Hand-over after the visit to the hospital group

They run their own porter service and workshop, and want a hospital delivery robot: a self-driving indoor carrier with a locked cargo bay for medicines, meals and drinks. Porters now walk these rounds. They would take 100 a year, at a middle price. Their workshop pays for every repair, so a dented cover must be replaceable alone. Wheels and battery must change without lifting the cargo body off.

**Cargo**
- 40 kg, at least 60 litres, bay floor at least 400 mm above the ground.
- Opens by staff card or code, within 8 s, for loading from above and behind. Nothing may swing out into the corridor.
- Closing force under 75 N; it must reverse for a hand in the way.
- Half a litre spilt stays in the bay.

**Size**
- At most 750 long, 650 wide and 1,100 mm high, and 90 kg empty.
- Turns on the spot inside a 1 m circle.

**Driving**
- At least 1 m/s, stopping within 0.6 m.
- Climbs and parks on 1:10 ramps fully loaded, and crosses 10 mm door sills from a standstill.
- Eight hours on a charge at 100 W average.
- People walk close by. It must see low obstacles and overhanging ones, stop on touch, and have stop buttons within reach at front and rear.

**Charging**
- Their docks stay. Each has two spring contacts, 20 mm wide, one above the other at 170 and 200 mm from the floor, giving up to 29.2 V and 10 A. The robot may park 40 mm off-line to either side.

**When it fails**
- With a flat battery, one person must be able to push it aside and, with a key, get the cargo out.

**Environment**
- Smooth indoor floors, no marks left on them, daily wiping with disinfectant.

The designer's answer:

I budget 73 kg for the empty robot. A tally of the pieces comes nearer 82, so I work the loads at 82 kg, or 122 kg with cargo: 1,197 N. Three cases size the base: the 1:10 ramp, the 10 mm sill and the turn inside a metre.

**Turning in a metre**

Two driven wheels steer by their speed difference, with casters at the corners. With the axle 190 mm behind the middle, two casters would do, but the front corner would then swing at about 547 mm and need a 1.1 m circle. With the axle near the middle the furthest bumper corner swings at about 407 mm, a circle of 815 mm. The price is four casters, and six wheels on a rigid frame leave the driven ones hanging over a dip. So I spring the drive wheels.

Each wheel's milled aluminium carrier slides on two hardened 12 mm rods, 10 mm up and 12 mm down. Two springs press on it: 2 mm wire, 1.45 N/mm, squeezed from 140 to 70 mm, 102 N each. Four springs and the weight of the drive modules put about 500 N on the tyres. Soft springs lose little as the wheel drops: at 11 mm of droop, 4 × 1.45 × 11 = 64 N. Rubber stops end the drop, so that the springs can't go on pushing the body over backward.

On the ramp the robot needs 119 N for the slope, about 18 N for rolling and 61 N to start at 0.5 m/s². That is 198 N, or 7.9 N m per 160 mm wheel. A 150 W, 3,000 rpm motor through 20:1 gives 0.48 × 20, about 8 N m after losses, and 1.2 m/s at 143 rpm. Peak torque is 16 N m. The 0.3 N m motor brakes hold 2 × 0.3 × 20 / 0.08 = 150 N.

A 100 mm caster against a 10 mm sill needs 0.75 of its load as push. For a front pair carrying 348 N that is 261 N; the tyres grip with about 300 N at a friction of 0.6. A 15 mm sill would need about 355 N, so it can only be taken rolling.

The wheel shaft runs in two 6005 bearings, centred 190 and 218 mm from the robot's middle. The hub is dished to bring the tyre's middle to 215 mm, between them, so hardly any of the wheel's load reaches the gearbox. The lower ball bushings work hard: 200 N of peak thrust at the floor, 218 mm below the upper bushing's middle and shared by two rods with bushings 52 mm apart, gives 200 × 218 / 52 / 2 = 419 N each, before any side load. I want that checked against the bushing maker's rating.

The casters stand 162 mm out, where their wheels swivel within a few millimetres of the chassis flanges.

**A base, a slot and a body**

The chassis is folded 3 mm steel. Turned posts carry a lidar deck, and short posts above it carry the cargo deck. The slot between them lets one low lidar look out ahead; each front post shades only about 5 degrees. A lidar on each side scans an upright plane for overhanging things, and a depth camera behind the front panel looks 30 degrees down. The battery stands low at the rear and the electronics at the front, behind a fan and louvres. The bay floor comes out at 492 mm.

The dock's 29.2 V suits a 25.6 V lithium iron phosphate pack. At 40 Ah it holds 1,024 Wh; eight hours at 100 W take 800. Two nickel-plated brass bars, 120 mm long, face the dock: 40 mm of error plus half a contact needs 50 mm to each side, and there are 60.

**An opening that needs no floor space**

A rear door as wide as the 368 mm opening would sweep that far into the corridor, and would leave the top shut. A slatted shutter over the top and down the rear opens both. Its travel is 610 mm. Run forward and then straight down behind the front panel, it would cut across the cables that rise there to the head. So the groove winds it into a spiral under the head.

The 30 slats and the closing bar are aluminium extrusions on rollers in routed acetal tracks. Cranks and links push as well as pull the leading slat. The gearmotor's 3 N m through a 16:40 belt gives about 7 N m, far more than I want on a hand, so the current limit holds it to 2.2 N m. Over spiral radii of 64 down to 47.5 mm that is 34 to 46 N at the bar, and up to 48 as the links swing. The hanging slats add up to 15 N, but only near the sill, where the radius is largest. At 20 rpm, 1.8 turns take about 5 s. Down the rear, a light grid just inside the bar's path reverses it; over the top, only the slowing of the motor does. The gearbox can be driven backward, so without power a key draws the bolt and the bar lifts by hand.

The bay is a stainless tub. Its lowest edge is the 6 mm sill, and 417 × 414 × 6 mm would hold about a litre, but only on the level. So the cargo stands in a welded stainless tray, 390 × 386 mm and 30 deep inside. It is bonded to the tub's floor, 17 mm clear of the light grid's beams.

**Stopping before the bumper runs out**

At 1.5 m/s² the robot needs 1.2² / 3 = 0.48 m from full speed. No bumper of sensible depth gives that. The sensors therefore slow it to 0.1 m/s before anything can touch it. The bumper then needs 2.5 mm for a 25 ms delay and 3.3 mm for braking, out of its 10 mm stroke. It floats on pins in slots, so that a blow on a corner also trips a switch. Both bumper switches and both stop buttons lie in each channel of a safety relay. It calls a controlled stop at once and drops brakes and contactors a second later. A knob behind a small side door lifts both brakes by cable, with or without power.

**Made a hundred at a time, repaired one at a time**

A large moulded shell would need tools that 100 a year can't repay, and one dent would scrap it. I use laser-cut, folded panels: steel low down where trolleys hit, aluminium above. The two rounded side arches are vacuum-formed ABS, on cheap moulds. Small shaped covers are printed in nylon. Slats use 11.4 m of section per robot, enough for an own die, and 6,200 rollers a year justify an injection mould.

Assembly goes upward: casters, drive modules, battery and electronics, then the lidar deck and skirts, so that the base can be tested on its own, with test leads in place of the main switch and the stop buttons. Cargo deck, liner with its tray, side frames, side panels and front panel follow; the curtain is fed in flat through gates in the tracks, and the head closes the top. Pillars, rear cover, front hatch and bumper come last. One cable trunk rises through a sleeve that stands 15 mm above the cargo deck, so that a spill can't run down it. 

With the base jacked up, a wheel comes off after two cover screws and its end screw. The battery comes out at the rear, after six screws in the rear cover and four in its strap. The side panels hang on keyholes, but their screws, and then the arches', are reached only with head and front panel off.

**Against the brief**

- Payload 40 kg: strength met; with all 400 N in mid-span the 3 mm cargo deck sees 400 × 421 / 4 / (488 × 3² / 6) = 58 MPa, and 5052-H32 yields at about 190. Its sag under the bearers is to be tested.
- Volume: met, about 63 litres with the tray in and the light grid's beams left free (50 under the shutter's hood, the rest behind it). Bay floor 492 mm: met.
- Card or code: met, by a reader and a touch screen in the head. Opening about 5 s, steady closing force about 50 N, nothing swings out: met by calculation. Reversing for a hand: to be tested, with the peak force as the moving bar strikes it.
- Half-litre spill: met by calculation for a spill in the tray, as long as the cargo leaves half a litre of its room free. On a 1:10 ramp with the rear down, or in a start at 1 m/s², the sill alone would hold back about 0.07 litres. Even in a start at 0.5 m/s² up a 1:10 ramp the tray holds 390 × 30² / 0.3 mm³, or 1.2 litres, and in a stop at 1.5 m/s² down it 390 × 30² / 0.5, or 0.7 litres, less what the cargo takes up. What splashes over its rim has only the silicone joints and the sill, which keeps back 0.1 litres beside the tray on the level and less on a ramp.
- Size: met as drawn, 644 × 570 × 999 mm over bumper, charging bars and lidar guards. Turning circle 815 mm: met as drawn. The larger base must keep to both limits.
- Mass: met as drawn on either figure, 73 or 82 kg; the changes still to come must fit in the 8 kg left, and the first robot must be weighed.
- Speed 1.2 m/s: met on the level, but missed down ramps, where 0.5 m/s is the limit; the larger base needs stronger brakes, unless the hospital group, still to be asked, can live with that. Stopping in 0.48 m: met by calculation on the level, as long as sensors and drives react within (0.6 - 0.48) / 1.2 = 0.1 s, which must be measured; loaded down a ramp, to be tested.
- Ramp: torque and brakes met. Stability missed for the worst load: with 40 kg high at the rear and the casters swung forward, I estimate that the front lifts at 7 degrees and the robot goes over at 12. The ramp is 5.7, and a start at 0.5 m/s² adds 2.9. Heavy goods must go low and forward, and uphill the robot starts at no more than 0.2 m/s², which adds 1.2 and stays just under the 7. The casters must stand further apart both ways, on a larger base, to be worked out within the brief's limits; that also steadies it against shoves and hard braking. The drive wheels must then drop further, as the foot of a 1:10 ramp already takes 11 of their 12 mm.
- 10 mm sill from a standstill: to be tested with the load in the middle, where the grip margin is thin; missed with it forward, as 40 kg centred 60 mm ahead of the axle needs (348 + 392 × 60 / 433) × 0.75 = 302 N. At 90 kg empty, 130 loaded, the front pair needs (1,275 - 500) / 2 × 0.75 = 291 N, nearly all the grip there is, so the larger base needs stronger drive springs.
- Eight hours: met on capacity. Dock: met.
- Seeing obstacles, and stopping on touch at the front: to be tested. Stopping on touch at the rear: missed, as there are two sonars but no bumper. The rear needs a sprung bumper like the front's, on the same relay, below a shorter rear cover so that the battery still comes out, to be tried at a dock. The robot backs at no more than 0.1 m/s, from which such a bumper can stop it. The bumper alone can't stop the robot from full speed. A safety-rated scanner must replace the low lidar and trip the relay itself; it costs more and may need a taller slot. Stop buttons at front and rear: met.
- Flat battery: met by layout, with release knob and key; the forces to push the robot and to lift the bar, each against its gearing, are to be tested.
- Single covers, wheel and battery: met by layout; the battery's way out is to be tried.
- Floor marks and disinfectant: to be tested. Alcohol can craze acrylic. So the windows are toughened glass, 1.2 kg heavier in all, and the camera pane, V insert and light diffusers are PETG, which stands up to alcohol better. The gaps round the bay's tray, 31 mm deep and only 5 wide in front and 11 at the sides, are too narrow for a cloth, so daily wiping is missed there: a sealed strip must close them, or the buyer be asked whether a thin brush will do.
- Price: not costed, so a middle price isn't shown; parts and work must be priced before release.

Two weaknesses remain. A hard sideways shove at head height can tip the empty robot. And when power fails, the brakes slow it empty at about 2 m/s², close to the 2.2 at which I expect the rear casters to lift. Loaded and heading down a 1:10 ramp, they have only 150 + 18 - 119 = 49 N left for slowing, and would need about 1.8 m from full speed. If the changes bring it to 130 kg loaded, 150 + 20 - 127 = 43 N are left. So down ramps the controller holds it to 0.5 m/s, and it stops in 0.5² × 130 / 2 / 43 = 0.38 m.

The larger base with its springs and brakes, the scanner, the rear bumper and the strip round the tray aren't in the model that follows. Next:

1. Work out the larger base, its drive springs and its brakes; tilt and shove the first robot, full and empty.
2. Draw the scanner, the rear bumper and, unless a brush will do, the tray's strip.
3. Price parts and work, and ask the hospital group about the speed down ramps and the brush.

All three hold up its release.

design.py (build123d, millimetres) builds the pieces and their assembly, and ends with product, the parts list, where each made piece names the folder of its shop programs. Its other words: bodies: what moves as one, the first standing still; joins: how the copies of a body hold; joints: a tree, each at 0 in the pose drawn; after: joints that move first; holds_by: the pair that keeps a setting, or hand, or load; stops: copies that meet at the end of a range; couples: gears, screws, belts and cables; followers: pushed along until they touch; rolls: how it runs on the floor; springs: their two ends; cables: drawn only; order: each copy with the way it comes from, and how far; show: about six seconds of the product at work; along: threaded on before the wire is fixed; limp: a chain's hinge; in_place: wound, tied or threaded where it sits; carries: the load of its use; yearly: how many are made in a year; spec: the ratings, loads, sizes and flows of such a product; turn: leaves its place by turning; drives: what moves each axis; tools: tool points with their payload; unit: two parts of one bought reducer or screw. Part 1 of 5:

FILE: design.py
"""Hospital delivery robot: a differential-drive base under a cargo bay with a powered roller shutter.

x runs from the front to the rear, the robot's left is -y, and the origin is on the floor between the drive wheels.
Covers and decks are drawn from that origin; pieces that repeat have their own.
"""
import math
from functools import cache

from build123d import *


LEFT, RIGHT = -1, 1
SIDES = (LEFT, RIGHT)
EX, EY, EZ = Vector(1, 0, 0), Vector(0, 1, 0), Vector(0, 0, 1)

# ---- Stock and holes
T_SKIRT, T_PANEL, T_DECK, T_CHASSIS, T_BEAM, T_LINER, T_BRACKET = 1.5, 2, 3, 3, 6, 1, 2
CLEAR = {3: 3.4, 4: 4.5, 5: 5.5, 6: 6.6, 8: 9}
CLINCH_HOLE = {3: 4.2, 4: 5.4, 5: 6.4}
FLOAT_HOLE = 5.5  # for M4 screws into welded bushes
SEAM = 0.5
# The covers' cut edges are broken 0.3 before the powder: by a chamfer mill on hatch and speaker strips, by brushing the flat blank on all others. The breaks aren't drawn
EDGE_BREAK = 0.3

# ---- Base
HALF_W, X_REAR = 250, 275
Z_SKIRT, Z_BASE, Z_BODY, Z_SPLIT = 66, 380, 418, 466
X_NOSE, NOSE_HALF = -333, 92
X_FRONT, FRONT_HALF, CORNER_ANGLE = -325, 210, 30
X_CORNER = X_FRONT + (HALF_W - FRONT_HALF) * math.tan(math.radians(CORNER_ANGLE))
X_SLOT_END, SLOT_END_R = 54, 30
SKIRT_FLANGE, Y_REAR_FLANGE = 22, 189
Z_HATCH = 112
LOUVRE_L, LOUVRE_H, LOUVRE_PITCH, LOUVRE_ROWS, LOUVRE_Y, Z_LOUVRES = 72, 6, 12, 7, 41, 160
DOCK_EYE, Z_DOCK_EYE = (52, 30, 4), 336
COVER_HALF, COVER_STEP, Z_COVER_STEP, Z_COVER_TOP, COVER_TOP_HALF = 138, 6, 243, 340, 52
DOME_R, DOME_FLAT_R, DOME_H, DOME_WALL = 65, 35, 27, 2.5
X_ARCH, Y_ARCH, Y_RIM = 158, 277, 208
PILLAR_TABS, PILLAR_TAB = (160, 400), 20
DOOR_X, DOOR_Z, DOOR_GAP, DOOR_T = (170, 258), (297, 415), 1.5, 4.5
DOOR_PIVOT, DOOR_BEVEL = (DOOR_X[1] - 5.5, -Y_ARCH + DOOR_T), 1.5
DOOR_PUSH, LATCH_HOLE, LATCH_STROKE = 2, 12, (3, 10)  # degrees that the door is pressed in; the latch's stroke in and out
BUMPER_H, X_BUMPER_END, X_BUMPER_SLIDE = 20, -152, -168
T_BUMPER, BUMPER_RUBBER = 4, 4
Z_BUMPER = Z_SKIRT + BUMPER_H / 2
BUMPER_TRAVEL, BUMPER_PLAY, BUMPER_PIN_Y, BUMPER_SPRING, BUMPER_TAIL = 10, 1.5, 64, 22, 6
BUMPER_COIL, SWITCH_GAP, SWITCH_H, PLUNGER_L = (10, 0.9), 0.5, 20, 12
BUMPER_BUSH_L = T_BUMPER + 3 * BUMPER_PLAY

# ---- Chassis and decks
Z_CHASSIS = 128
Z_DECK = Z_BASE - T_SKIRT
CASTER_X, CASTER_Y, CASTER_D, CASTER_TRAIL, CASTER_HOLES = (-245, 188), 162, 100, 29, 46
CASTER_H = Z_CHASSIS - T_CHASSIS - T_BEAM
BEAM_W, BEAM_HALF = 70, 195
POST_X, POST_Y, POST_D = (-185, 236), 195, 20
POST_L, WAIST_L = Z_DECK - T_DECK - Z_CHASSIS, Z_BODY - T_DECK - Z_DECK
X_LOW_LIDAR, X_TRUNK, TRUNK_BORE, STANDPIPE = -275, -205, 36, 15
Y_MOTOR_LEAD, BUMPER_WAY, SPEAKER_WAY, LIDAR_WAY = 70, (-308, 102), (-232, 655), (-212, 815)  # holes for cables
BRAKE_WAY, MOTOR_WAY_D, SMALL_WAY_D, LIDAR_WAY_D, WAY_D = (100, 176), 40, 12, 26, 20

# ---- Drive module; lengths along the axle count from the robot's middle
WHEEL_D, WHEEL_W, Y_WHEEL = 160, 40, 195
Z_AXLE = WHEEL_D / 2
RIM_D, RIM_BORE, HUB_D, HUB_L, HUB_WEB, HUB_SPACER, END_PLATE = 136, 124, 40, 21, 8, 5, (30, 5)
Y_CARRIER, CARRIER_T, CARRIER_R, EAR_W, EAR_Z = 166, 25, 44, 26, (72, 152)
GEARBOX_PILOT, GEARBOX_PCD, GEAR_RATIO = 40, 52, 20  # 60 mm planetary gearbox face
GEARBOX_SHAFT, GEARBOX_SHAFT_L, GEARBOX_KEY, GEARBOX_KEY_L = 14, 35, 5, 25  # its shaft from the face, with a key DIN 6885 5 x 5 x 25
GEARBOX_L, MOTOR_L, BRAKE_L, ENCODER_L, MOTOR_W = 56, 62, 26, 16, 60
LEVER_PIVOT, LEVER_ARM, LEVER_T, BOWDEN_D, RELEASE_STROKE = (-18, -137), 90, 8, 5, 10  # the brake's hand release, from the gearbox's face
BEARING_BORE, BEARING_D, BEARING_W, BEARING_GAP = 25, 47, 12, 16  # ball bearing 6005
BEARING_FIT = 0.01  # shaft k6, housing K7
HOUSING_D, FLANGE_D, FLANGE_T, FLANGE_PCD, FLANGE_SUNK, HOUSING_LIP = 57, 80, 6, 68, 7, 3
AXLE_D, COLLAR_D, COLLAR_L, RUN_OUT, HUB_KEY = 20, 30, 14, 6, (6, 16)  # parallel key DIN 6885 A 6 x 6 x 16
Y_BEARING = Y_CARRIER + CARRIER_T - FLANGE_SUNK
BEARING_STACK = 2 * BEARING_W + BEARING_GAP
Y_HUB = Y_BEARING + BEARING_STACK + HUB_SPACER
ROD_X, ROD_D, ROD_THREAD, BUSH_D, BUSH_L = 64, 12, 100, 19, 28  # linear ball bushing KH1228 on a 12 h6 shaft
Y_ROD = Y_CARRIER + CARRIER_T / 2
# Long, soft springs of 1.45 N/mm press with 102 N each: the tyres carry 500 N on the level, and 440 N with the casters on a 20 mm sill or at the foot of a 1:10 ramp.
# The drop stops take the springs' push off the body once it has rocked back 4.5 degrees on the rear casters, so that they can't throw it over.
LIFT, DROOP, SPRING_D, SPRING_WIRE, SPRING_L, SPRING_FREE, SEAT_T = 10, 12, 22, 2, 70, 140, 3
DROP_STOP = Z_AXLE + EAR_Z[0] - DROOP - Z_CHASSIS
Z_SPRING = Z_AXLE + EAR_Z[1] + 2.5

# ---- Cargo body
X_V, V_HALF, V_T, Z_V_TOP, WING_ANGLE = -342, 51, 2, 902, 4
PANE_Z, PANE_HALF = (869, 896), 42
CAMERA_BEAM_Z, CAMERA_TILT, CAMERA_RISE = (825, 886), 30, 17  # the camera sees the floor from 0.5 m ahead
T_DIFFUSER, LIGHT_ANGLE = 3, 40
LIGHT_AT, LIGHT_Z, LIGHT_STRIP = -21, (510, 670, 830), (480, 20, 4)
WINDOW_X, WINDOW_Z, WINDOW_R, WINDOW_CORNER_R = (-162, 135), (514, 788), 8, 25
T_WINDOW, WINDOW_LAP, WINDOW_SEAL = 5, 8, (6, 3)
REVEAL, REVEAL_AT, REVEAL_LEGS = (300, 284), (-14, 652), (30, 15, 2)
X_STRIP, STRIP_W, STRIP_Z, T_STRIP = -232, 84, (505, 893), 1
Z_SIDE_LIDAR, Z_SPEAKERS, GRILLE_R, GRILLE_HOLE = 843, (716, 593), 24, 4.5
LIDAR_D, LIDAR_H, LIDAR_BASE_D, LIDAR_BASE_H, LIDAR_EARS = 76, 29, 96, 16, 43
GUARD_D, GUARD_H, GUARD_CAP, GUARD_STRUT, GUARD_FOOT = 88, 34, 7, (12, 7), (16, 58)
Z_RIM, SHOULDER_R, ARCH_ROUND, ARCH_EDGE_R = 969, 150, 78, 7
ARCH_WAVE = ((-209, 911, 48), (-103, 911, 52), (-103, 812, 45), (X_ARCH, 812, 45))
ARCH_WALL, ARCH_DRAFT = 2.5, 3  # the rear wall has half this draft, to stay near the pillar's face
X_ARCH_STEP, Z_ARCH_TOUCH = -100, 959
ARCH_RETURN = 36
BUTTON_AT, BUTTON_HOLE = (135, 865), 30.5  # IEC 60947 mounting hole
HEAD_STOP_AT, REAR_STOP_AT, STOP_DEPTH, SWITCH_HOLE = (-215, 966), (-234, 785), 28, 22.3  # (x, z) on the head's right cheek, (y, z) behind the left arch; IEC 60947 mounting hole
ARCH_BOSSES, BOSS_D = ((-50, 850), (90, 840), (215, 720), (215, 510)), 14
Y_FRAME, X_FRAME, FRAME_FOOT = 208, -300, 28  # inner face, front edge and foot of the side frames
PANEL_BUSHES, PANEL_STUDS, KEYHOLE_DROP = ((-280, 460), (-280, 790), (-200, 925)), ((60, 860), (200, 560)), 10
BUSH_H = HALF_W - T_PANEL - Y_FRAME - T_DECK
X_BAY, Z_FLOOR, BEARER_X, BEARER_HALF, SILL = -178, 492, (-50, 105, 258), 180, (30, 6)
Z_TUB = REVEAL_AT[1] - REVEAL[1] / 2
TRAY = (390, 30)  # width and depth inside
X_HOOD, HOOD_Z, HOOD_LIP = -20, (795, 924), 16

# ---- Head
HEAD_TOP, HEAD_REAR, HEAD_CREASE, HEAD_CHIN = (-243, 999), (-48, 971), (-303, 945), (-344.5, 905)
HEAD_LEAN = 30
HEAD_SCREWS_AT = ((-263, 962), (-115, 968))
SCREEN, SCREEN_AT = (168, 250), 99
SCREEN_DEPTH, SCREEN_DRIVER, SCREEN_STRAPS, SCREEN_BUSH_Y, SCREEN_STRAP_W = 8, (70, 120, 14), (62, 172), 137, 18
READER, READER_AT = (74, 58), (120, -177)
DISH_D, DISH_AT = 92, (135, 178)

# ---- Shutter
T_SURROUND, OPENING_HALF, X_OPENING, Z_OPENING = 1.5, 184, -3, 496
Z_SURROUND, X_SURROUND, SURROUND_R = Z_RIM - 4, X_REAR - 4, SHOULDER_R - 4
X_SILL, X_SURROUND_FRONT = X_SURROUND - T_SURROUND, HEAD_REAR[0] - 2
TRACK_T, TRACK_INSET, GROOVE_W, GROOVE_DEPTH, GROOVE_SET = 12, 22, 7, 9.5, 9  # the curtain has 1.5 of play to each side
GATE_X, GATE_T, GATE_TILT = (-104, 2), 8, 2.5  # the gap through which the curtain is fed in
Y_TRACK = Y_FRAME - TRACK_T
SLAT_PITCH, SLATS, SLAT_HALF, BAR_PITCH, Z_BAR = 24, 30, 190, 40, 514
BEAD_D, BEAD_BORE, SOCKET_BORE, SOCKET_D, SLAT_WALL = 5.5, 2.5, 5.9, 8.2, 1.2  # the bead is a screw port for M3
SLAT_BEND, LINK_BEND = (-5, 39), (-90, 150)  # what the hinges allow, outward and inward
BAR_L, BAR_DEPTH, BAR_WALL, BAR_HOLLOW, MAGNET_AT = 44, 19, 1.6, 36, 20
GRIP, GRIP_AT, BAR_VENT_D, BAR_VENT_Y = (36, 11), 29, 4, 28
BAR_SEAL = (12, 13, 1.5)  # hollow D section: width, height and wall
GLIDE_D, GLIDE_L, LEAD_ROLLER_L, EYE_BORE = 6.6, 11.6, 7.5, 4.1
PIN_D, PIN_L, PIN_HEAD, PIN_THREAD, PORT_TAPPED = 4, 12, (6, 2), 6, 8  # shoulder screw 4 x 12 with an M3 thread
SENSOR_D, SENSOR_L, SENSOR_SET = 8, 30, 14  # M8 x 1 sensor barrels
GRID, GRID_AT, GRID_FEET, GRID_FOOT_H, Z_GRID_WAY = (12, 320, 9), (232, 655), 250, 3, 560  # the light grid stands 5 inside the closing bar's path
DIP_R, DIP_ANGLE, DIP_RUN, COIL_R, COIL_PITCH, COIL_END = 120, 14, 80, 64, 11, 86  # the groove's end stops the curtain 3 past its travel
SHUTTER_TRAVEL, CRANK_R, CRANK_HUB, LINK_L, CRANK_T, LINK_T = 610, 36, 14, 52, 10, 3  # the open bar and its grips stay over 25 from hood and surround
COIL_SHAFT_D, JOURNAL_D, JOURNAL_BEARING, CRANK_PIN_D, CRANK_PIN_L = 12, 10, (26, 8), 8, 13  # ball bearing 6000
JOURNAL_SEAT = JOURNAL_BEARING[0] - 0.06  # a press fit; the side frame and the shaft's shoulder shut the bearing in
BELT_PITCH, BELT_W, PULLEY_TEETH, BELT_CENTRES, BELT_SLOTS = 5, 9, (40, 16), 154, 8  # HTD 450-5M-9
Y_PULLEY, Y_WORM = Y_FRAME + T_DECK + 3, Y_FRAME - T_DECK
WORM_HOLES, TENSION_HOLES = [(u * 14, v) for u in SIDES for v in (14, -28)], ((-14, 32), (14, 32), (-14, -48))  # from the motor's shaft
LOCK_AT, LOCK_D, LOCK_NOSE, LOCK_STROKE, KEY_HOLE = (250, 523), 19, 12, 10, 14  # the nose is threaded M12

# ---- Electrics
BATTERY, X_BATTERY, X_STRAP, STRAP_W = (180, 260, 170), 140, 120, 60
POLE_AT, POLE_D, POLE_H = (65, 90), 16, 8  # the battery's posts stand at the rear, 47 from the strap
BMS_PLUG_AT = (POLE_AT[0], 60)  # the battery's CAN plug, between its posts
SHELF_X, SHELF_HALF, SHELF_RISE = (-298, -30), 158, 8
Z_SHELF = Z_CHASSIS + SHELF_RISE + T_DECK
FAN_W, FAN_T, FAN_HOLES, FAN_WIRE, Z_FAN = 80, 25, 71.5, 1.6, 190  # 80 mm fan
BOARD, BOARD_AT, BOARD_RISE = (110, 150, 1.6), (-92, -78), 8
BOARD_HOLES = [(x, y) for x in (-50, 50) for y in (-70, 0, 70)]
BOARD_PLUGS = {  # the middle of each plug on the board
    "supply": (-46, 56), "shutter": (-46, 38), "left drive": (-46, 16), "right drive": (-46, -16), "computer": (-46, -37), "charger": (-46, -55),
    "first contactor": (46, 56), "second contactor": (46, 40), "safety relay": (-28, 9), "release": (-31, -8), "lock": (46, -27), "fan": (46, -40), "dock": (28, 57),
    "left light": (-28, 67), "right light": (-10, 67), "left button": (8, 67), "right button": (8, 57), "rear dock": (26, 67), "shut": (-9, -67), "open": (9, -67),
    "left beam": (-26, -67), "right beam": (26, -67), "head stop": (-10, -53), "rear stop": (4, -53), "left bumper": (18, -53), "right bumper": (32, -53)}
# Bought boxes on the shelf: size, middle
COMPUTER, SERVO, FUSE_BOX, CONTACTOR, CONVERTER = (105, 130, 52), (105, 70, 34), (40, 110, 36), (30, 44, 52), (30, 66, 30)
COMPUTER_AT, SERVO_AT, FUSE_BOX_AT, CONTACTOR_AT, CONVERTER_AT = (-220, 0), (-220, 110), (-120, 80), (-59, 118), (-59, 45)
DIODE, DIODE_AT, DIODE_PLUGS = (30, 66, 24), (8, -127), [(0, 13 * k) for k in range(-2, 3)]  # on the chassis
RELAY, RELAY_AT, RELAY_PLUGS, FIRST_CONTACTOR_AT = (22.5, 94, 121), (8, 0), [(0, -30)], (8, 127)  # on the chassis
PLUG = (12, 9, 8)  # the plugs and terminals on their tops
COMPUTER_PLUGS, FUSE_BOX_PLUGS = [(-42 + 17 * k, y) for k in range(6) for y in (-59, 59)], [(x, -44 + 22 * k) for k in range(5) for x in (-10, 10)]
SERVO_PLUGS, CONTACTOR_PLUGS, CONVERTER_PLUGS = [(40, 0), (18, 0), (-4, 0), (-26, 0)], [(-7, -14), (7, -14), (0, 14), (7, 0)], [(0, 20), (0, -20)]
CONTACT_BAR, CONTACT_Z, CONTACT_BLOCK = (12, 120, 10), (170, 200), (12, 160, 64)
MAIN_SWITCH_AT, SOCKET_AT, RELEASE_AT = (-96, 335), (205, 322), (213, 358)
RELEASE_L = 45
Z_REAR_EYES, SONAR_Y, SONAR_HOLE, SONAR_L = 250, 150, 22, 20


# ======================================================================== Helpers
def tan(degrees):
    return math.tan(math.radians(degrees))


def polar(r, degrees):
    return r * math.cos(math.radians(degrees)), r * math.sin(math.radians(degrees))


def at(point, way=EZ, across=None):
    """A place whose z points along way."""
    return Location(Plane(point, x_dir=across, z_dir=way))


def side_plane(y):
    """The plane at y whose own x and y are the robot's x and z; its normal is -y."""
    return Plane.XZ.offset(-y)


def facet(corners):
    """A flat face through corners (x, y, z), rounded where a fourth number gives a radius."""
    face = Face(Wire.make_polygon([c[:3] for c in corners]))
    for c in corners:
        if len(c) > 3:
            face = face.fillet_2d(c[3], [face.vertices().sort_by_distance(c[:3])[0]])
    return face


def outline(corners):
    """The same in a sketch: corners (u, v) or (u, v, radius)."""
    face = facet([(c[0], c[1], 0, *c[2:]) for c in corners])
    return face if face.normal_at().Z > 0 else -face


def folded(t, outward, *facets, radii=None):
    """Sheet metal from the corners of its flat faces, all on the side that outward points from.

    Each face after the first begins with the two ends of its bend, on an edge of an earlier one.
    The inside radius is t unless radii gives another for that face's number.
    """
    whole = [facet(f) for f in facets]
    faces, bends = list(whole), []
    normals = [whole[0].normal_at() * math.copysign(1, whole[0].normal_at().dot(outward))]
    for child, corners in enumerate(facets[1:], 1):
        a, b = Vector(corners[0]), Vector(corners[1])
        middle, along = (a + b) / 2, (b - a).normalized()
        parent = next(k for k in range(child) if whole[k].distance_to(middle) < 1e-4)
        into = {k: whole[k].normal_at().cross(along) for k in (parent, child)}
        into = {k: u if whole[k].distance_to(middle + u / 10) < 1e-4 else -u for k, u in into.items()}
        hinge, turn = into[child].cross(into[parent]).normalized(), 180 - into[parent].get_angle(into[child])
        normals.append(normals[parent].rotate(Axis((0, 0, 0), hinge), turn))
        r = (radii or {}).get(child, t)
        r = r + t if into[child].dot(normals[parent]) < 0 else -r
        back = abs(r) * tan(turn / 2)
        for k, u in into.items():
            reach = [(Vector(c[:3]) - a) for c in facets[k]]
            span = [p.dot(along) for p in reach if abs(p.dot(u)) < 1e-4] if min(p.dot(u) for p in reach) < -1e-4 else (-2000, 2000)
            p, q = a + along * min(span), a + along * max(span)
            faces[k] = faces[k].cut(Face(Wire.make_polygon([p, q, q + u * back, p + u * back]))).faces()[0]
        bends.append((parent, a, along, into, back, r, hinge, turn))
    solids = [Solid.extrude(face, normal * -t) for face, normal in zip(faces, normals)]
    for parent, a, along, into, back, r, hinge, turn in bends:
        spans = [[(Vector(v) - a).dot(along) for v in faces[k].vertices() if abs((Vector(v) - a).dot(u) - back) < 1e-4] for k, u in into.items()]
        start, n = a + into[parent] * back, normals[parent]
        p, q = start + along * max(map(min, spans)), start + along * min(map(max, spans))
        solids.append(Solid.revolve(Face(Wire.make_polygon([p, q, q - n * t, p - n * t])), turn, Axis(start - n * r, hinge)))
    return solids[0].fuse(*solids[1:], tol=1e-4).clean()


def turned(*profile):
    """A piece turned about z from its profile (radius, z) or (radius, z, corner radius)."""
    with BuildPart() as piece:
        with BuildSketch(Plane.XZ):
            add(outline(profile))
        revolve(axis=Axis.Z)
    return piece.part


def ring(outer, bore, length):
    return turned((bore / 2, 0), (outer / 2, 0), (outer / 2, length), (bore / 2, length))


def blind(d, depth, face, way):
    """Profile of a drilled and tapped hole in the end face at z = face, from its mouth to its point; way is +1 or -1 along z."""
    core = {3: 2.5, 4: 3.3, 5: 4.2, 6: 5, 8: 6.8}[d]
    thread, drilled = face + way * depth, face + way * (depth + 4 * (d - core))
    return [(d / 2, face), (d / 2, thread), (core / 2, thread), (core / 2, drilled), (0, drilled + way * core / 2 / tan(59))]


def fixings(points, way):
    """Screw places: the point under the head, and the way that the shank points."""
    return [(Vector(p), Vector(way)) for p in points]


def both(points, way):
    """Screw places given on the right side, for the left and then the right."""
    return [(Vector(x, s * y, z), Vector(way.X, s * way.Y, way.Z)) for s in SIDES for x, y, z in points]


def drill(places, d, depth=8):
    """Cuts a hole along each screw place of the piece being built."""
    add([Solid.make_cylinder(d / 2, depth + 1, Plane(p - way, z_dir=way)) for p, way in places], mode=Mode.SUBTRACT)


def countersink(places, d):
    """Cuts the seat of an ISO 10642 head at each screw place."""
    add([Solid.make_cone(1.12 * d, d / 2, 0.62 * d, Plane(p, z_dir=way)) for p, way in places], mode=Mode.SUBTRACT)
    drill(places, CLEAR[d], 4)


ON, UNDER, ALONG_X = (Align.CENTER, Align.CENTER, Align.MIN), (Align.CENTER, Align.CENTER, Align.MAX), (Align.MIN, Align.CENTER, Align.MIN)


# ======================================================================== Worked-out geometry
def head_half(z):
    return HALF_W - (z - HEAD_CREASE[1]) * tan(HEAD_LEAN)


def head_z(x):
    """Height of the head's outside at x."""
    line = (HEAD_CHIN, HEAD_CREASE, HEAD_TOP, HEAD_REAR)
    (x0, z0), (x1, z1) = next(((a, b) for a, b in zip(line, line[1:]) if x <= b[0]), line[2:])
    return z0 + (x - x0) * (z1 - z0) / (x1 - x0)


HEAD_SLOPE = Vector(HEAD_REAR[0] - HEAD_TOP[0], 0, HEAD_REAR[1] - HEAD_TOP[1]).normalized()
HEAD_FACE = Plane((HEAD_TOP[0], 0, HEAD_TOP[1]), x_dir=HEAD_SLOPE, z_dir=HEAD_SLOPE.cross(EY))
HEAD_SIDE = Vector(0, *polar(1, HEAD_LEAN))
CAMERA_UP, CAMERA_WAY = (way.rotate(Axis.Y, -CAMERA_TILT) for way in (EZ, -EX))
CORNER_WAY, LIGHT_WAY = (Vector(tan(a), 1, 0).normalized() for a in (CORNER_ANGLE, LIGHT_ANGLE))


def v_half(z):
    """Half the width of the front panel's flat middle, which carries the V."""
    return 3 + (V_HALF - 2) * (z - Z_BODY) / (Z_V_TOP - Z_BODY)


def wing_x(y, z):
    return X_V + (abs(y) - v_half(z)) * tan(WING_ANGLE)


def corner_face(side):
    """The front panel's corner facet, under the diffuser: x along it toward the side, y up or down, z out."""
    along = Vector(LIGHT_WAY.X, side * LIGHT_WAY.Y, 0)
    out = Vector(-LIGHT_WAY.Y, side * LIGHT_WAY.X, 0)
    return Plane(Vector(X_CORNER, side * HALF_W, 0) - out * T_DIFFUSER, x_dir=along, z_dir=out)


def corner_point(side, s, z):
    face = corner_face(side)
    return face.origin + face.x_dir * s + EZ * z


def corner_edge(z):
    """How far along the corner facet the wing meets it at height z."""
    o = corner_face(RIGHT).origin
    return (wing_x(o.Y, z) - o.X) / (LIGHT_WAY.X - LIGHT_WAY.Y * tan(WING_ANGLE))


# The shutter's track, from the sill up and forward into a two-centre spiral: (length, radius of the turn or 0).
TRACK_R = SURROUND_R - GROOVE_SET
X_TRACK, Z_TRACK = X_SURROUND - GROOVE_SET, Z_SURROUND - GROOVE_SET
TRACK = [(Z_TRACK - TRACK_R - Z_BAR, 0), (TRACK_R * math.pi / 2, TRACK_R), (X_TRACK - TRACK_R, 0), (DIP_R * math.radians(DIP_ANGLE), DIP_R), (DIP_RUN, 0)]
COIL_START = sum(length for length, _ in TRACK)
TRACK += [((COIL_R - k * COIL_PITCH / 2) * math.radians(sweep), COIL_R - k * COIL_PITCH / 2) for k, sweep in enumerate((180, 180, 180, COIL_END))]


def on_track(s):
    """Point x + zj and heading, s along the track."""
    point, heading = complex(X_TRACK, Z_BAR), 1j
    for length, r in TRACK:
        run = min(s, length)
        turn = complex(math.cos(run / r), math.sin(run / r)) if r else 1
        point += heading * (1j * r * (1 - turn) if r else run)
        heading, s = heading * turn, s - run
    return point, heading


TRACK_L = sum(length for length, _ in TRACK)
COIL = on_track(COIL_START)[0] + on_track(COIL_START)[1] * 1j * (COIL_R + COIL_PITCH / 4)
X_COIL, Z_COIL = round(COIL.real), round(COIL.imag)
X_WORM = X_COIL - BELT_CENTRES


def curtain(travel):
    """The chain of pivots with the shutter opened by travel: shaft, crank pin, each slat's bead, and the closing bar's two."""
    s, pins = travel, [on_track(travel)[0]]
    for chord in [BAR_PITCH] + [SLAT_PITCH] * SLATS:
        s += chord
        for _ in range(6):
            s += chord - abs(on_track(s)[0] - pins[-1])
        pins.append(on_track(s)[0])
    shaft = complex(X_COIL, Z_COIL)
    reach = pins[-1] - shaft
    cosine = (abs(reach) ** 2 + CRANK_R**2 - LINK_L**2) / (2 * abs(reach) * CRANK_R)
    return [shaft, shaft + reach / abs(reach) * CRANK_R * complex(cosine, math.sqrt(1 - cosine**2)), *pins[::-1]]


SHUT = curtain(0)


def chain_place(k, y=0):
    """Link k of the shut curtain: origin on its first pivot, x toward the next, z along the robot's y."""
    way = SHUT[k + 1] - SHUT[k]
    return at((SHUT[k].real, y, SHUT[k].imag), EY, (way.real, 0, way.imag))


def slat_place(k):
    """The same with y outward."""
    return chain_place(k) * Rot(180, 0, 0)


def axle_place(side, y):
    """On the drive axle, y from the middle: z points outward, y up."""
    return at((0, side * y, Z_AXLE), EY * side, EX * -side)


def on_axle(y, pcd, first, way):
    """Four screw places round each drive axle; way is 1 outward or -1 inward."""
    return both([(u, y, Z_AXLE + v) for u, v in (polar(pcd / 2, first + 90 * k) for k in range(4))], EY * way)


def feet(middle, size, z=Z_SHELF):
    return [(middle[0] + s * (size[0] / 2 + 6), middle[1], z + 3) for s in SIDES]


def beside_track(s):
    """Where a sensor stands, inside the groove at s along it."""
    point, heading = on_track(s)
    point += 1j * heading * SENSOR_SET
    return round(point.real), -Y_TRACK, round(point.imag)


# ======================================================================== Screw places
Z_UNDER = Z_CHASSIS - T_CHASSIS
Y_OUTER, Y_GATE = Y_FRAME + T_DECK, Y_TRACK + GROOVE_DEPTH - GATE_T
X_BEAM = X_V + T_PANEL + BUSH_H
CAMERA_BACK = Vector(X_BEAM, 0, CAMERA_BEAM_Z[1]) + CAMERA_UP * CAMERA_RISE
X_BUMPER = X_NOSE - BUMPER_TRAVEL - T_BUMPER
X_FLANGE = X_NOSE + T_SKIRT + T_CHASSIS
X_BUMPER_SEAT = X_FLANGE + 3 + BUMPER_SPRING
X_SWITCH = X_BUMPER_SEAT + BUMPER_TAIL + SWITCH_GAP + PLUNGER_L
CASTERS = [(x, s * CASTER_Y) for x in CASTER_X for s in SIDES]
POSTS = [(x, s * POST_Y) for s in SIDES for x in POST_X]
RODS = [(t * ROD_X, s * Y_ROD) for s in SIDES for t in SIDES]
SERVOS = [(SERVO_AT[0], s * SERVO_AT[1]) for s in SIDES]

CASTER_SCREWS = fixings([(x + u * CASTER_HOLES / 2, y + v * CASTER_HOLES / 2, CASTER_H - 2.5) for x, y in CASTERS for u in SIDES for v in SIDES], EZ)
POST_SCREWS = fixings([(x, y, Z_UNDER) for x, y in POSTS], EZ)
BODY_SCREWS = fixings([(x, y, Z_BODY) for x, y in POSTS], -EZ)
ROD_FOOT_SCREWS = fixings([(x, y, Z_UNDER) for x, y in RODS], EZ)
ROD_TOP_SCREWS = fixings([(x, y, Z_DECK + T_SKIRT * (x > 0)) for x, y in RODS], -EZ)
GEARBOX_SCREWS = on_axle(Y_BEARING - 6, GEARBOX_PCD, 45, -1)
HOUSING_SCREWS = on_axle(Y_BEARING + FLANGE_T, FLANGE_PCD, 0, -1)
WHEEL_SCREWS = both([(0, Y_HUB + HUB_L + END_PLATE[1], Z_AXLE)], -EY)
SIDE_TOP_SCREWS = both([(x, HALF_W - 13, Z_BASE) for x in (-270, -120, 30)], -EZ)
FRONT_TOP_SCREWS = both([(X_FRONT + 11, y, Z_BASE) for y in (120, 185)], -EZ)
SIDE_FOOT_SCREWS = both([(215, HALF_W, Z_BUMPER)], -EY)
FRONT_FOOT_SCREWS = both([(X_NOSE, 40, Z_BUMPER)], EX)
HATCH_SCREWS = both([(X_NOSE, 82, z) for z in (368, Z_HATCH + 5)], EX)
COVER_SCREWS = both([(s * 128, HALF_W, Z_BUMPER) for s in SIDES], -EY)
DOME_SCREWS = both([(u, HALF_W - T_SKIRT, Z_AXLE + v) for u, v in (polar(51, a) for a in (0, 90, 180))], EY)
PILLAR_SCREWS = both([(X_REAR, 228, z) for z in (100, 445)], -EX)
REAR_SCREWS = both([(X_REAR, 199, z) for z in (100, 270, 445)], -EX)
BUMPER_SIDE_SCREWS = both([(X_BUMPER_SLIDE, HALF_W + BUMPER_BUSH_L, Z_BUMPER)], -EY)
BUMPER_PIN_SCREWS = both([(X_BUMPER, BUMPER_PIN_Y, Z_BUMPER)], EX)
BRACKET_SCREWS = both([(X_BUMPER_SEAT - 9, 72, Z_CHASSIS)], -EZ)
SWITCH_SCREWS = both([(X_SWITCH + 16, BUMPER_PIN_Y + s * 12.7, Z_BUMPER + SWITCH_H / 2) for s in SIDES], -EZ)
BATTERY_SCREWS = both([(X_STRAP + s * 18, BATTERY[1] / 2 + 16, Z_CHASSIS + 2 * T_BRACKET) for s in SIDES], -EZ)
SHELF_SCREWS = both([(x, SHELF_HALF - 7, Z_SHELF) for x in (-285, -75)], -EZ)
UNIT_SCREWS = fixings([p for m, size in ((COMPUTER_AT, COMPUTER), *((m, SERVO) for m in SERVOS), (FUSE_BOX_AT, FUSE_BOX), (CONTACTOR_AT, CONTACTOR), (CONVERTER_AT, CONVERTER)) for p in feet(m, size)], -EZ)
CHASSIS_UNIT_SCREWS = fixings([p for m, size in ((DIODE_AT, DIODE), (RELAY_AT, RELAY), (FIRST_CONTACTOR_AT, CONTACTOR)) for p in feet(m, size, Z_CHASSIS)], -EZ)
BOARD_SCREWS = fixings([(BOARD_AT[0] + x, BOARD_AT[1] + y, Z_SHELF + BOARD_RISE + BOARD[2]) for x, y in BOARD_HOLES], -EZ)
FAN_SCREWS = both([(SHELF_X[0] - FAN_T - FAN_WIRE, FAN_HOLES / 2, Z_FAN + s * FAN_HOLES / 2) for s in SIDES], EX)
BAR_SCREWS = both([(X_REAR - 1, 45, z) for z in CONTACT_Z], EX)
BLOCK_SCREWS = both([(X_REAR - T_SKIRT, 72, sum(CONTACT_Z) / 2)], EX)
LOW_LIDAR_SCREWS = both([(X_LOW_LIDAR, LIDAR_EARS, Z_DECK - T_DECK - LIDAR_BASE_H)], EZ)
FRAME_SCREWS = both([(x, Y_FRAME + 18, Z_BODY + T_DECK) for x in (-260, -195, 170, 215)], -EZ)
BEARER_SCREWS = both([(x - 13, 140, Z_BODY + T_PANEL) for x in BEARER_X], -EZ)
TRACK_SCREWS = both([(x, Y_OUTER, z) for x, z in ((250, 488), (247, 760), (115, 941), (-12, 935), (-160, 925), (-30, 815))], -EY)
LINER_SCREWS = both([(x, Y_OUTER, z) for x, z in ((190, Z_FLOOR + 10), (X_BAY - 13, 540), (X_BAY - 13, 750))], -EY)
HOOD_SCREWS = both([(X_HOOD + 12, Y_OUTER, z) for z in (840, 900)], -EY)
SURROUND_SCREWS = both([(x, Y_OUTER + T_SURROUND, z) for x, z in ((70, Z_SURROUND - 18), (X_SURROUND - 18, 570), (X_SURROUND - 18, 700))], -EY)
CAMERA_BEAM_SCREWS = both([(X_BEAM + 14, Y_OUTER, z) for z in (838, 872)], -EY)
CAMERA_SCREWS = fixings([CAMERA_BACK - CAMERA_WAY * T_PANEL + EY * s * 22.5 for s in SIDES], CAMERA_WAY)
FRONT_BUSH_SCREWS = both([(X_BEAM + T_PANEL, 25, 840)], -EX)
FRONT_PANEL_PINS = both([(X_FRONT + 9, 160, Z_BODY - T_DECK)], EZ)
PANEL_SCREWS = both([(x, Y_FRAME, z) for x, z in PANEL_BUSHES], EY)
ARCH_SCREWS = both([(x, HALF_W - T_PANEL, z) for x, z in ARCH_BOSSES], EY)
GUARD_SCREWS = both([(X_STRIP, HALF_W - T_PANEL - LIDAR_BASE_H, Z_SIDE_LIDAR + s * LIDAR_EARS) for s in SIDES], EY)
STRIP_SCREWS = both([(X_STRIP, HALF_W + T_STRIP, STRIP_Z[0] + 7)], -EY)
HEAD_SCREWS = both([(x, head_half(z), z) for x, z in HEAD_SCREWS_AT], -HEAD_SIDE)
WORM_SCREWS = fixings([(X_WORM + u, Y_FRAME, Z_COIL + v) for u, v in WORM_HOLES], -EY)
TENSION_SCREWS = fixings([(X_WORM + u, Y_OUTER, Z_COIL + v) for u, v in TENSION_HOLES], -EY)
GATE_SCREWS = both([(GATE_X[0] + x, Y_GATE, Z_TRACK - 2) for x in (18, 34)], EY)
END_SENSORS = fixings([beside_track(travel + BAR_PITCH - MAGNET_AT) for travel in (0, SHUTTER_TRAVEL)], -EY)
GRID_SCREWS = both([(GRID_AT[0], Y_OUTER, GRID_AT[1] + s * GRID_FEET / 2) for s in SIDES], -EY)
HEAD_STOP = fixings([(HEAD_STOP_AT[0], head_half(HEAD_STOP_AT[1]), HEAD_STOP_AT[1])], -HEAD_SIDE)
REAR_STOP = fixings([(X_REAR + (REAR_STOP_AT[0] + Y_RIM - 3) * tan(ARCH_DRAFT / 2), *REAR_STOP_AT)], polar(1, 180 - ARCH_DRAFT / 2))
LOCK_SEAT = fixings([(LOCK_AT[0], Y_OUTER, LOCK_AT[1])], -EY)
SCREEN_SCREWS = fixings([HEAD_FACE.from_local_coords((u, s * SCREEN_BUSH_Y, -T_PANEL - SCREEN_DEPTH - T_DECK)) for u in SCREEN_STRAPS for s in SIDES], HEAD_FACE.z_dir)
LINK_SCREWS = both([(SHUT[1].real, SLAT_HALF + SEAM - CRANK_PIN_L, SHUT[1].imag)], EY)


# ======================================================================== Base covers
def pin_slots(x, d):
    """Level slots for the bumper's pins: a blow on a corner swings the rail about the far pin, and nothing cocks."""
    with BuildSketch(Plane.YZ.offset(x)) as slots:
        with Locations(*[(p.Y, p.Z) for p, _ in BUMPER_PIN_SCREWS]):
            SlotCenterToCenter(2 * BUMPER_PLAY, d)
    return slots.sketch


def make_front_skirt():
    facets = [[(X_NOSE, -NOSE_HALF, Z_SKIRT), (X_NOSE, NOSE_HALF, Z_SKIRT), (X_NOSE, NOSE_HALF, Z_HATCH), (X_NOSE, -NOSE_HALF, Z_HATCH)]]
    for s in SIDES:
        nose, front, corner = Vector(X_NOSE, s * NOSE_HALF), Vector(X_FRONT, s * FRONT_HALF), Vector(X_CORNER, s * HALF_W)
        way = (front - nose).normalized()
        a, b, inward = nose + way + EZ * Z_BASE, front - way * 2 + EZ * Z_BASE, way.cross(EZ) * s * SKIRT_FLANGE
        facets += [[tuple(p + EZ * z) for p, z in ((nose, Z_SKIRT), (nose, Z_HATCH), (nose, Z_BASE), (front, Z_BASE), (front, Z_SKIRT))],
                   [tuple(p + EZ * z) for p, z in ((front, Z_SKIRT), (front, Z_BASE), (corner, Z_BASE), (corner, Z_SKIRT))],
                   [tuple(p) for p in (a, b, b + inward, a + inward)]]
    with BuildPart() as skirt:
        add(folded(T_SKIRT, -EX, *facets))
        drill(FRONT_TOP_SCREWS + FRONT_FOOT_SCREWS, CLEAR[4])
        extrude(pin_slots(X_NOSE, 9), amount=T_SKIRT, mode=Mode.SUBTRACT)
    return skirt.part


def make_front_hatch():
    with BuildPart() as hatch:
        with BuildSketch(Plane.YZ.offset(X_NOSE)):
            with Locations((0, (Z_HATCH + SEAM + Z_BASE) / 2)):
                RectangleRounded(2 * (NOSE_HALF - SEAM), Z_BASE - Z_HATCH - SEAM, 2)
            with Locations((0, Z_LOUVRES)), GridLocations(2 * LOUVRE_Y, LOUVRE_PITCH, 2, LOUVRE_ROWS):
                RectangleRounded(LOUVRE_L, LOUVRE_H, 1, mode=Mode.SUBTRACT)
            with Locations((0, Z_DOCK_EYE)):
                Circle(8, mode=Mode.SUBTRACT)
        extrude(amount=T_SKIRT)
        drill(HATCH_SCREWS, CLEAR[4])
    return hatch.part


def wheel_cover_edge(gap):
    """The wheel cover's outline from its front foot over the top, gap inside the skirt's opening."""
    half = [(COVER_HALF - gap, Z_SKIRT), (COVER_HALF - gap, Z_COVER_STEP - gap), (COVER_HALF - COVER_STEP - gap, Z_COVER_STEP - gap),
            (COVER_HALF - COVER_STEP - gap, Z_COVER_TOP - (COVER_HALF - COVER_STEP - COVER_TOP_HALF) - gap / 2), (COVER_TOP_HALF - gap / 2, Z_COVER_TOP - gap)]
    return [(-x, z) for x, z in half] + half[::-1]


def side_skirt(side):
    y, x0, x1, inner = side * HALF_W, X_CORNER + T_SKIRT, X_REAR - T_SKIRT, side * (HALF_W - SKIRT_FLANGE)
    face = [(x0, Z_SKIRT), *wheel_cover_edge(0), (x1, Z_SKIRT), (x1, Z_SPLIT), (X_SLOT_END, Z_SPLIT, SLOT_END_R), (X_SLOT_END, Z_BASE), (x0, Z_BASE)]
    with BuildPart() as skirt:
        add(folded(T_SKIRT, EY * side, [(c[0], y, *c[1:]) for c in face],
                   [(x0, y, Z_BASE), (X_SLOT_END - 2, y, Z_BASE), (X_SLOT_END - 2, inner, Z_BASE), (x0, inner, Z_BASE)],
                   [(x1, y, Z_SKIRT), (x1, y, Z_SPLIT), (x1, side * Y_REAR_FLANGE, Z_SPLIT), (x1, side * Y_REAR_FLANGE, Z_SKIRT)]))
        with BuildSketch(side_plane(y)):
            with Locations(*[(X_ARCH + T_SKIRT / 2, z) for z in PILLAR_TABS]):
                Rectangle(T_SKIRT + 0.4, PILLAR_TAB + 0.4)
            if side == LEFT:
                with Locations(SOCKET_AT):
                    Circle(12)
                with Locations(RELEASE_AT):
                    Circle(SWITCH_HOLE / 2)
                with Locations((DOOR_CATCH.X, DOOR_CATCH.Z)):
                    Circle(LATCH_HOLE / 2)
        extrude(amount=T_SKIRT, both=True, mode=Mode.SUBTRACT)
        drill(SIDE_TOP_SCREWS + SIDE_FOOT_SCREWS + BUMPER_SIDE_SCREWS, CLEAR[4], 12)
        drill(PILLAR_SCREWS + REAR_SCREWS, CLINCH_HOLE[4])
    return skirt.part


def make_left_skirt():
    return side_skirt(LEFT)


def make_right_skirt():
    return side_skirt(RIGHT)


def make_cover_ledge():
    """Spot-welded behind the skirt."""
    with BuildPart() as ledge:
        with BuildSketch():
            RectangleRounded(2 * COVER_TOP_HALF, 30, 3)
        extrude(amount=T_SKIRT)
    return ledge.part


def make_wheel_cover():
    with BuildPart() as cover:
        with BuildSketch(side_plane(-HALF_W)):
            add(outline(wheel_cover_edge(1)))
            with Locations((0, Z_AXLE)):
                Circle(38, mode=Mode.SUBTRACT)
        extrude(amount=-T_SKIRT)
        drill(COVER_SCREWS, CLEAR[4])
        drill(DOME_SCREWS, CLEAR[3])
    return cover.part


def make_wheel_dome():
    w, step = DOME_WALL, DOME_R - 8
    with BuildPart() as dome:
        with BuildSketch(Plane.XZ):
            with BuildLine():
                Polyline((0, DOME_H - w), (0, DOME_H), (DOME_FLAT_R, DOME_H))
                RadiusArc((DOME_FLAT_R, DOME_H), (step, 6), 30)
                RadiusArc((step, 6), (DOME_R, 0), 9)
                Line((DOME_R, 0), (step - w - 1, 0))
                Line((step - w - 1, 0), (step - w - 1, 6))
                RadiusArc((step - w - 1, 6), (DOME_FLAT_R - 1, DOME_H - w), -30)
                Line((DOME_FLAT_R - 1, DOME_H - w), (0, DOME_H - w))
            make_face()
        revolve(axis=Axis.Z)
        bosses = [(p.X, p.Z - Z_AXLE) for p, _ in DOME_SCREWS[:3]]
        with Locations(*bosses):
            Cylinder(5, 11, align=ON)
            Cylinder(1.15, 9.5, align=ON, mode=Mode.SUBTRACT)
        split(bisect_by=Plane.XZ.offset(Z_AXLE - Z_SKIRT), keep=Keep.BOTTOM)
    return dome.part


def pillar(side):
    y, wall, top = side * Y_ARCH, side * HALF_W, Z_SPLIT
    tabs = [(X_ARCH, v, z + u * PILLAR_TAB / 2) for z in PILLAR_TABS[::-1] for u, v in ((1, wall), (1, wall - side * 4), (-1, wall - side * 4), (-1, wall))]
    with BuildPart() as piece:
        add(folded(T_SKIRT, EY * side, [(X_ARCH, y, Z_SKIRT), (X_REAR, y, Z_SKIRT), (X_REAR, y, top), (X_ARCH, y, top)],
                   [(X_ARCH, y, Z_SKIRT), (X_ARCH, y, top), (X_ARCH, wall, top), *tabs, (X_ARCH, wall, Z_SKIRT)],
                   [(X_REAR, y, Z_SKIRT), (X_REAR, y, top), (X_REAR, side * Y_RIM, top), (X_REAR, side * Y_RIM, Z_SKIRT)], radii=dict.fromkeys((1, 2), ARCH_EDGE_R - T_SKIRT)))
        drill(PILLAR_SCREWS, CLEAR[4])
        if side == LEFT:
            with BuildSketch(side_plane(y)):
                add(door_outline(0))
            extrude(amount=-T_SKIRT, mode=Mode.SUBTRACT)
    return piece.part


def make_left_pillar():
    return pillar(LEFT)


def make_right_pillar():
    return pillar(RIGHT)


def door_outline(inset):
    (x0, x1), (z0, z1) = DOOR_X, DOOR_Z
    return outline([(x, z, 4) for x, z in ((x0 + inset, z0 + inset), (x1 - inset, z0 + inset), (x1 - inset, z1 - inset), (x0 + inset, z1 - inset))])


DOOR_CATCH = Vector(DOOR_X[0] + 13, DOOR_PIVOT[1], sum(DOOR_Z) / 2)

def make_door():
    """Covers the charging socket and the brake release. Pressed beside its notch, it springs out on the push latch, far enough for a finger behind its edge."""
    with BuildPart() as door:
        with BuildSketch(side_plane(-Y_ARCH)):
            add(door_outline(DOOR_GAP))
            with Locations((DOOR_X[0] + DOOR_GAP, DOOR_CATCH.Z)):
                Circle(5, mode=Mode.SUBTRACT)
        extrude(amount=-DOOR_T)
        chamfer(door.faces().sort_by(Axis.Y)[0].edges(), DOOR_BEVEL)
        with Locations((*DOOR_PIVOT, DOOR_CATCH.Z)):
            Cylinder(3.75, DOOR_Z[1] - DOOR_Z[0] - 0.6)
        drill([(Vector(*DOOR_PIVOT, z), EZ * s) for z, s in zip(DOOR_Z, (1, -1))], 3.3, 12)
        drill([(DOOR_CATCH, -EY)], 6.1, 3)
    return door.part


def make_door_frame():
    """Bonded inside the pillar."""
    (x0, x1), (z0, z1) = DOOR_X, DOOR_Z
    with BuildPart() as frame:
        with BuildSketch(side_plane(-Y_ARCH + T_SKIRT)):
            add(outline([(x0 - 4, z0 - 10, 3), (x1 + 10, z0 - 10, 3), (x1 + 10, z1 + 10, 3), (x0 - 4, z1 + 10, 3)]))
            add(outline([(x0, z0), (x1 + 2, z0), (x1 + 2, z1), (x0, z1)]), mode=Mode.SUBTRACT)
        extrude(amount=-12)
        push = (DOOR_PIVOT[0] - x0 - DOOR_GAP) * tan(DOOR_PUSH)
        with BuildSketch(side_plane(DOOR_CATCH.Y + push)):
            with Locations((x0 + 4, z0 + 7), (x0 + 4, z1 - 7)):
                Rectangle(10, 16)
        extrude(amount=-(12 + T_SKIRT - DOOR_T - push))
        drill([(Vector(*DOOR_PIVOT, z0 - 10), EZ)], 3.1, z1 - z0 + 21)
    return frame.part


def make_rear_cover():
    """Its top edge is folded in under the shutter's surround."""
    y, inner, lip = Y_RIM - SEAM, Y_REAR_FLANGE - 3, 15
    with BuildPart() as cover:
        add(folded(T_SKIRT, EX, [(X_REAR, -y, Z_SKIRT, 2), (X_REAR, y, Z_SKIRT, 2), (X_REAR, y, Z_SPLIT), (X_REAR, -y, Z_SPLIT)],
                   [(x, v, Z_SPLIT) for x, v in ((X_REAR, -inner), (X_REAR, inner), (X_REAR - lip, inner), (X_REAR - lip, -inner))]))
        with BuildSketch(Plane.YZ.offset(X_REAR)):
            with Locations((0, 325)), GridLocations(2 * LOUVRE_Y, LOUVRE_PITCH, 2, 5):
                RectangleRounded(LOUVRE_L, LOUVRE_H, 1)
            with Locations((0, sum(CONTACT_Z) / 2)):
                RectangleRounded(CONTACT_BAR[1], 50, 5)
            with Locations(MAIN_SWITCH_AT):
                Circle(SWITCH_HOLE / 2)
            with Locations((0, Z_REAR_EYES)):
                Circle(8)
                with GridLocations(2 * SONAR_Y, 0, 2, 1):
                    Circle(SONAR_HOLE / 2)
        extrude(amount=-T_SKIRT, mode=Mode.SUBTRACT)
        drill(REAR_SCREWS, CLEAR[4])
        drill(BLOCK_SCREWS, CLEAR[3])
    return cover.part


def bumper_band(t, proud, x_end, radius):
    """A strip round the front of the base, its outside proud of the bumper carrier's."""
    x, y, slide = X_BUMPER - proud, HALF_W + BUMPER_PLAY + T_BUMPER + proud, X_BUMPER - X_NOSE
    nose, front = Vector(X_NOSE + slide, NOSE_HALF), Vector(X_FRONT + slide, FRONT_HALF + BUMPER_PLAY)
    wing = (front - nose).normalized()
    nose, front = Vector(x, NOSE_HALF + proud * tan(wing.get_angle(EY) / 2)), front + (wing + CORNER_WAY).normalized().cross(-EZ) * proud / math.cos(math.radians(wing.get_angle(CORNER_WAY) / 2))
    path = [nose, front, front + CORNER_WAY * (y - front.Y) / CORNER_WAY.Y, Vector(x_end, y)]
    z0, z1 = Z_SKIRT, Z_SKIRT + BUMPER_H
    facets = [[(x, -nose.Y, z0), (x, nose.Y, z0), (x, nose.Y, z1), (x, -nose.Y, z1)]]
    facets += [[(a.X, s * a.Y, z0), (a.X, s * a.Y, z1), (b.X, s * b.Y, z1), (b.X, s * b.Y, z0)] for s in SIDES for a, b in zip(path, path[1:])]
    return folded(t, -EX, *facets, radii=dict.fromkeys(range(1, 7), radius))


def make_bumper_carrier():
    with BuildPart() as carrier:
        add(bumper_band(T_BUMPER, 0, X_BUMPER_END, T_BUMPER))
        with BuildSketch(Plane.XZ):
            with Locations((X_BUMPER_SLIDE - BUMPER_TRAVEL / 2, Z_BUMPER)):
                SlotOverall(BUMPER_TRAVEL + 11, 8)
        extrude(amount=Y_ARCH, both=True, mode=Mode.SUBTRACT)
        countersink(BUMPER_PIN_SCREWS, 3)
        drill([(Vector(X_BUMPER, p.Y, p.Z), way) for p, way in FRONT_FOOT_SCREWS], 10)
    return carrier.part


def make_bumper_rubber():
    with BuildPart() as rubber:
        add(bumper_band(BUMPER_RUBBER, BUMPER_RUBBER, X_BUMPER_END, 2 * T_BUMPER))
        with BuildSketch(Plane.XZ):
            with Locations((X_BUMPER_SLIDE - BUMPER_TRAVEL / 2, Z_BUMPER)):
                SlotOverall(BUMPER_TRAVEL + 14, 12)
        extrude(amount=Y_ARCH, both=True, mode=Mode.SUBTRACT)
        drill([(p - way * BUMPER_RUBBER, way) for p, way in BUMPER_PIN_SCREWS], 8, BUMPER_RUBBER + 1)  # for the key
    return rubber.part


# ======================================================================== Body covers
def under_head(point):
    """The point on the front panel's top edge above or below point."""
    return point.X, point.Y, head_z(point.X) - 3.5


def corner_top(side, s=None):
    """The corner facet's top edge, s along it; without s, where the wing meets it."""
    return under_head(corner_point(side, s if s is not None else corner_edge(under_head(corner_point(side, corner_edge(915), 0))[2]), 0))


def make_front_panel():
    top = head_z(X_V) - 3.5
    facets = [[(X_V, s * v_half(z), z) for s, z in ((LEFT, Z_BODY), (RIGHT, Z_BODY), (RIGHT, top), (LEFT, top))]]
    for s in SIDES:
        z = corner_top(s)[2]
        low, high = tuple(corner_point(s, corner_edge(Z_BODY), Z_BODY)), tuple(corner_point(s, corner_edge(z), z))
        foot = [(wing_x(y, Z_BODY), s * y, Z_BODY) for y in (12, 200)]
        facets += [[(X_V, s * v_half(Z_BODY), Z_BODY), (X_V, s * v_half(top), top), high, low],
                   [low, high, corner_top(s, -3), tuple(corner_point(s, -3, Z_BODY))],
                   [*foot, *[(X_FRAME - 9, y, Z_BODY) for _, y, _ in foot[::-1]]]]
    with BuildPart() as panel:
        add(folded(T_PANEL, -EX, *facets))
        with BuildSketch(Plane.YZ.offset(X_V)):
            with Locations((0, sum(PANE_Z) / 2)):
                RectangleRounded(2 * PANE_HALF - 10, PANE_Z[1] - PANE_Z[0] - 6, 3)
        extrude(amount=T_PANEL, mode=Mode.SUBTRACT)
        for s in SIDES:
            with BuildSketch(*[at(corner_point(s, LIGHT_AT, z), corner_face(s).z_dir, EZ) for z in LIGHT_Z]):
                SlotOverall(150, 12)
            extrude(amount=-T_PANEL, mode=Mode.SUBTRACT)
        with BuildSketch(Plane.XY.offset(Z_BODY)):
            with Locations(*[(p.X, p.Y) for p, _ in FRONT_PANEL_PINS]):
                SlotOverall(7, 4.4, rotation=90)  # the foot drops over the deck's pins
        extrude(amount=T_PANEL, mode=Mode.SUBTRACT)
    return panel.part
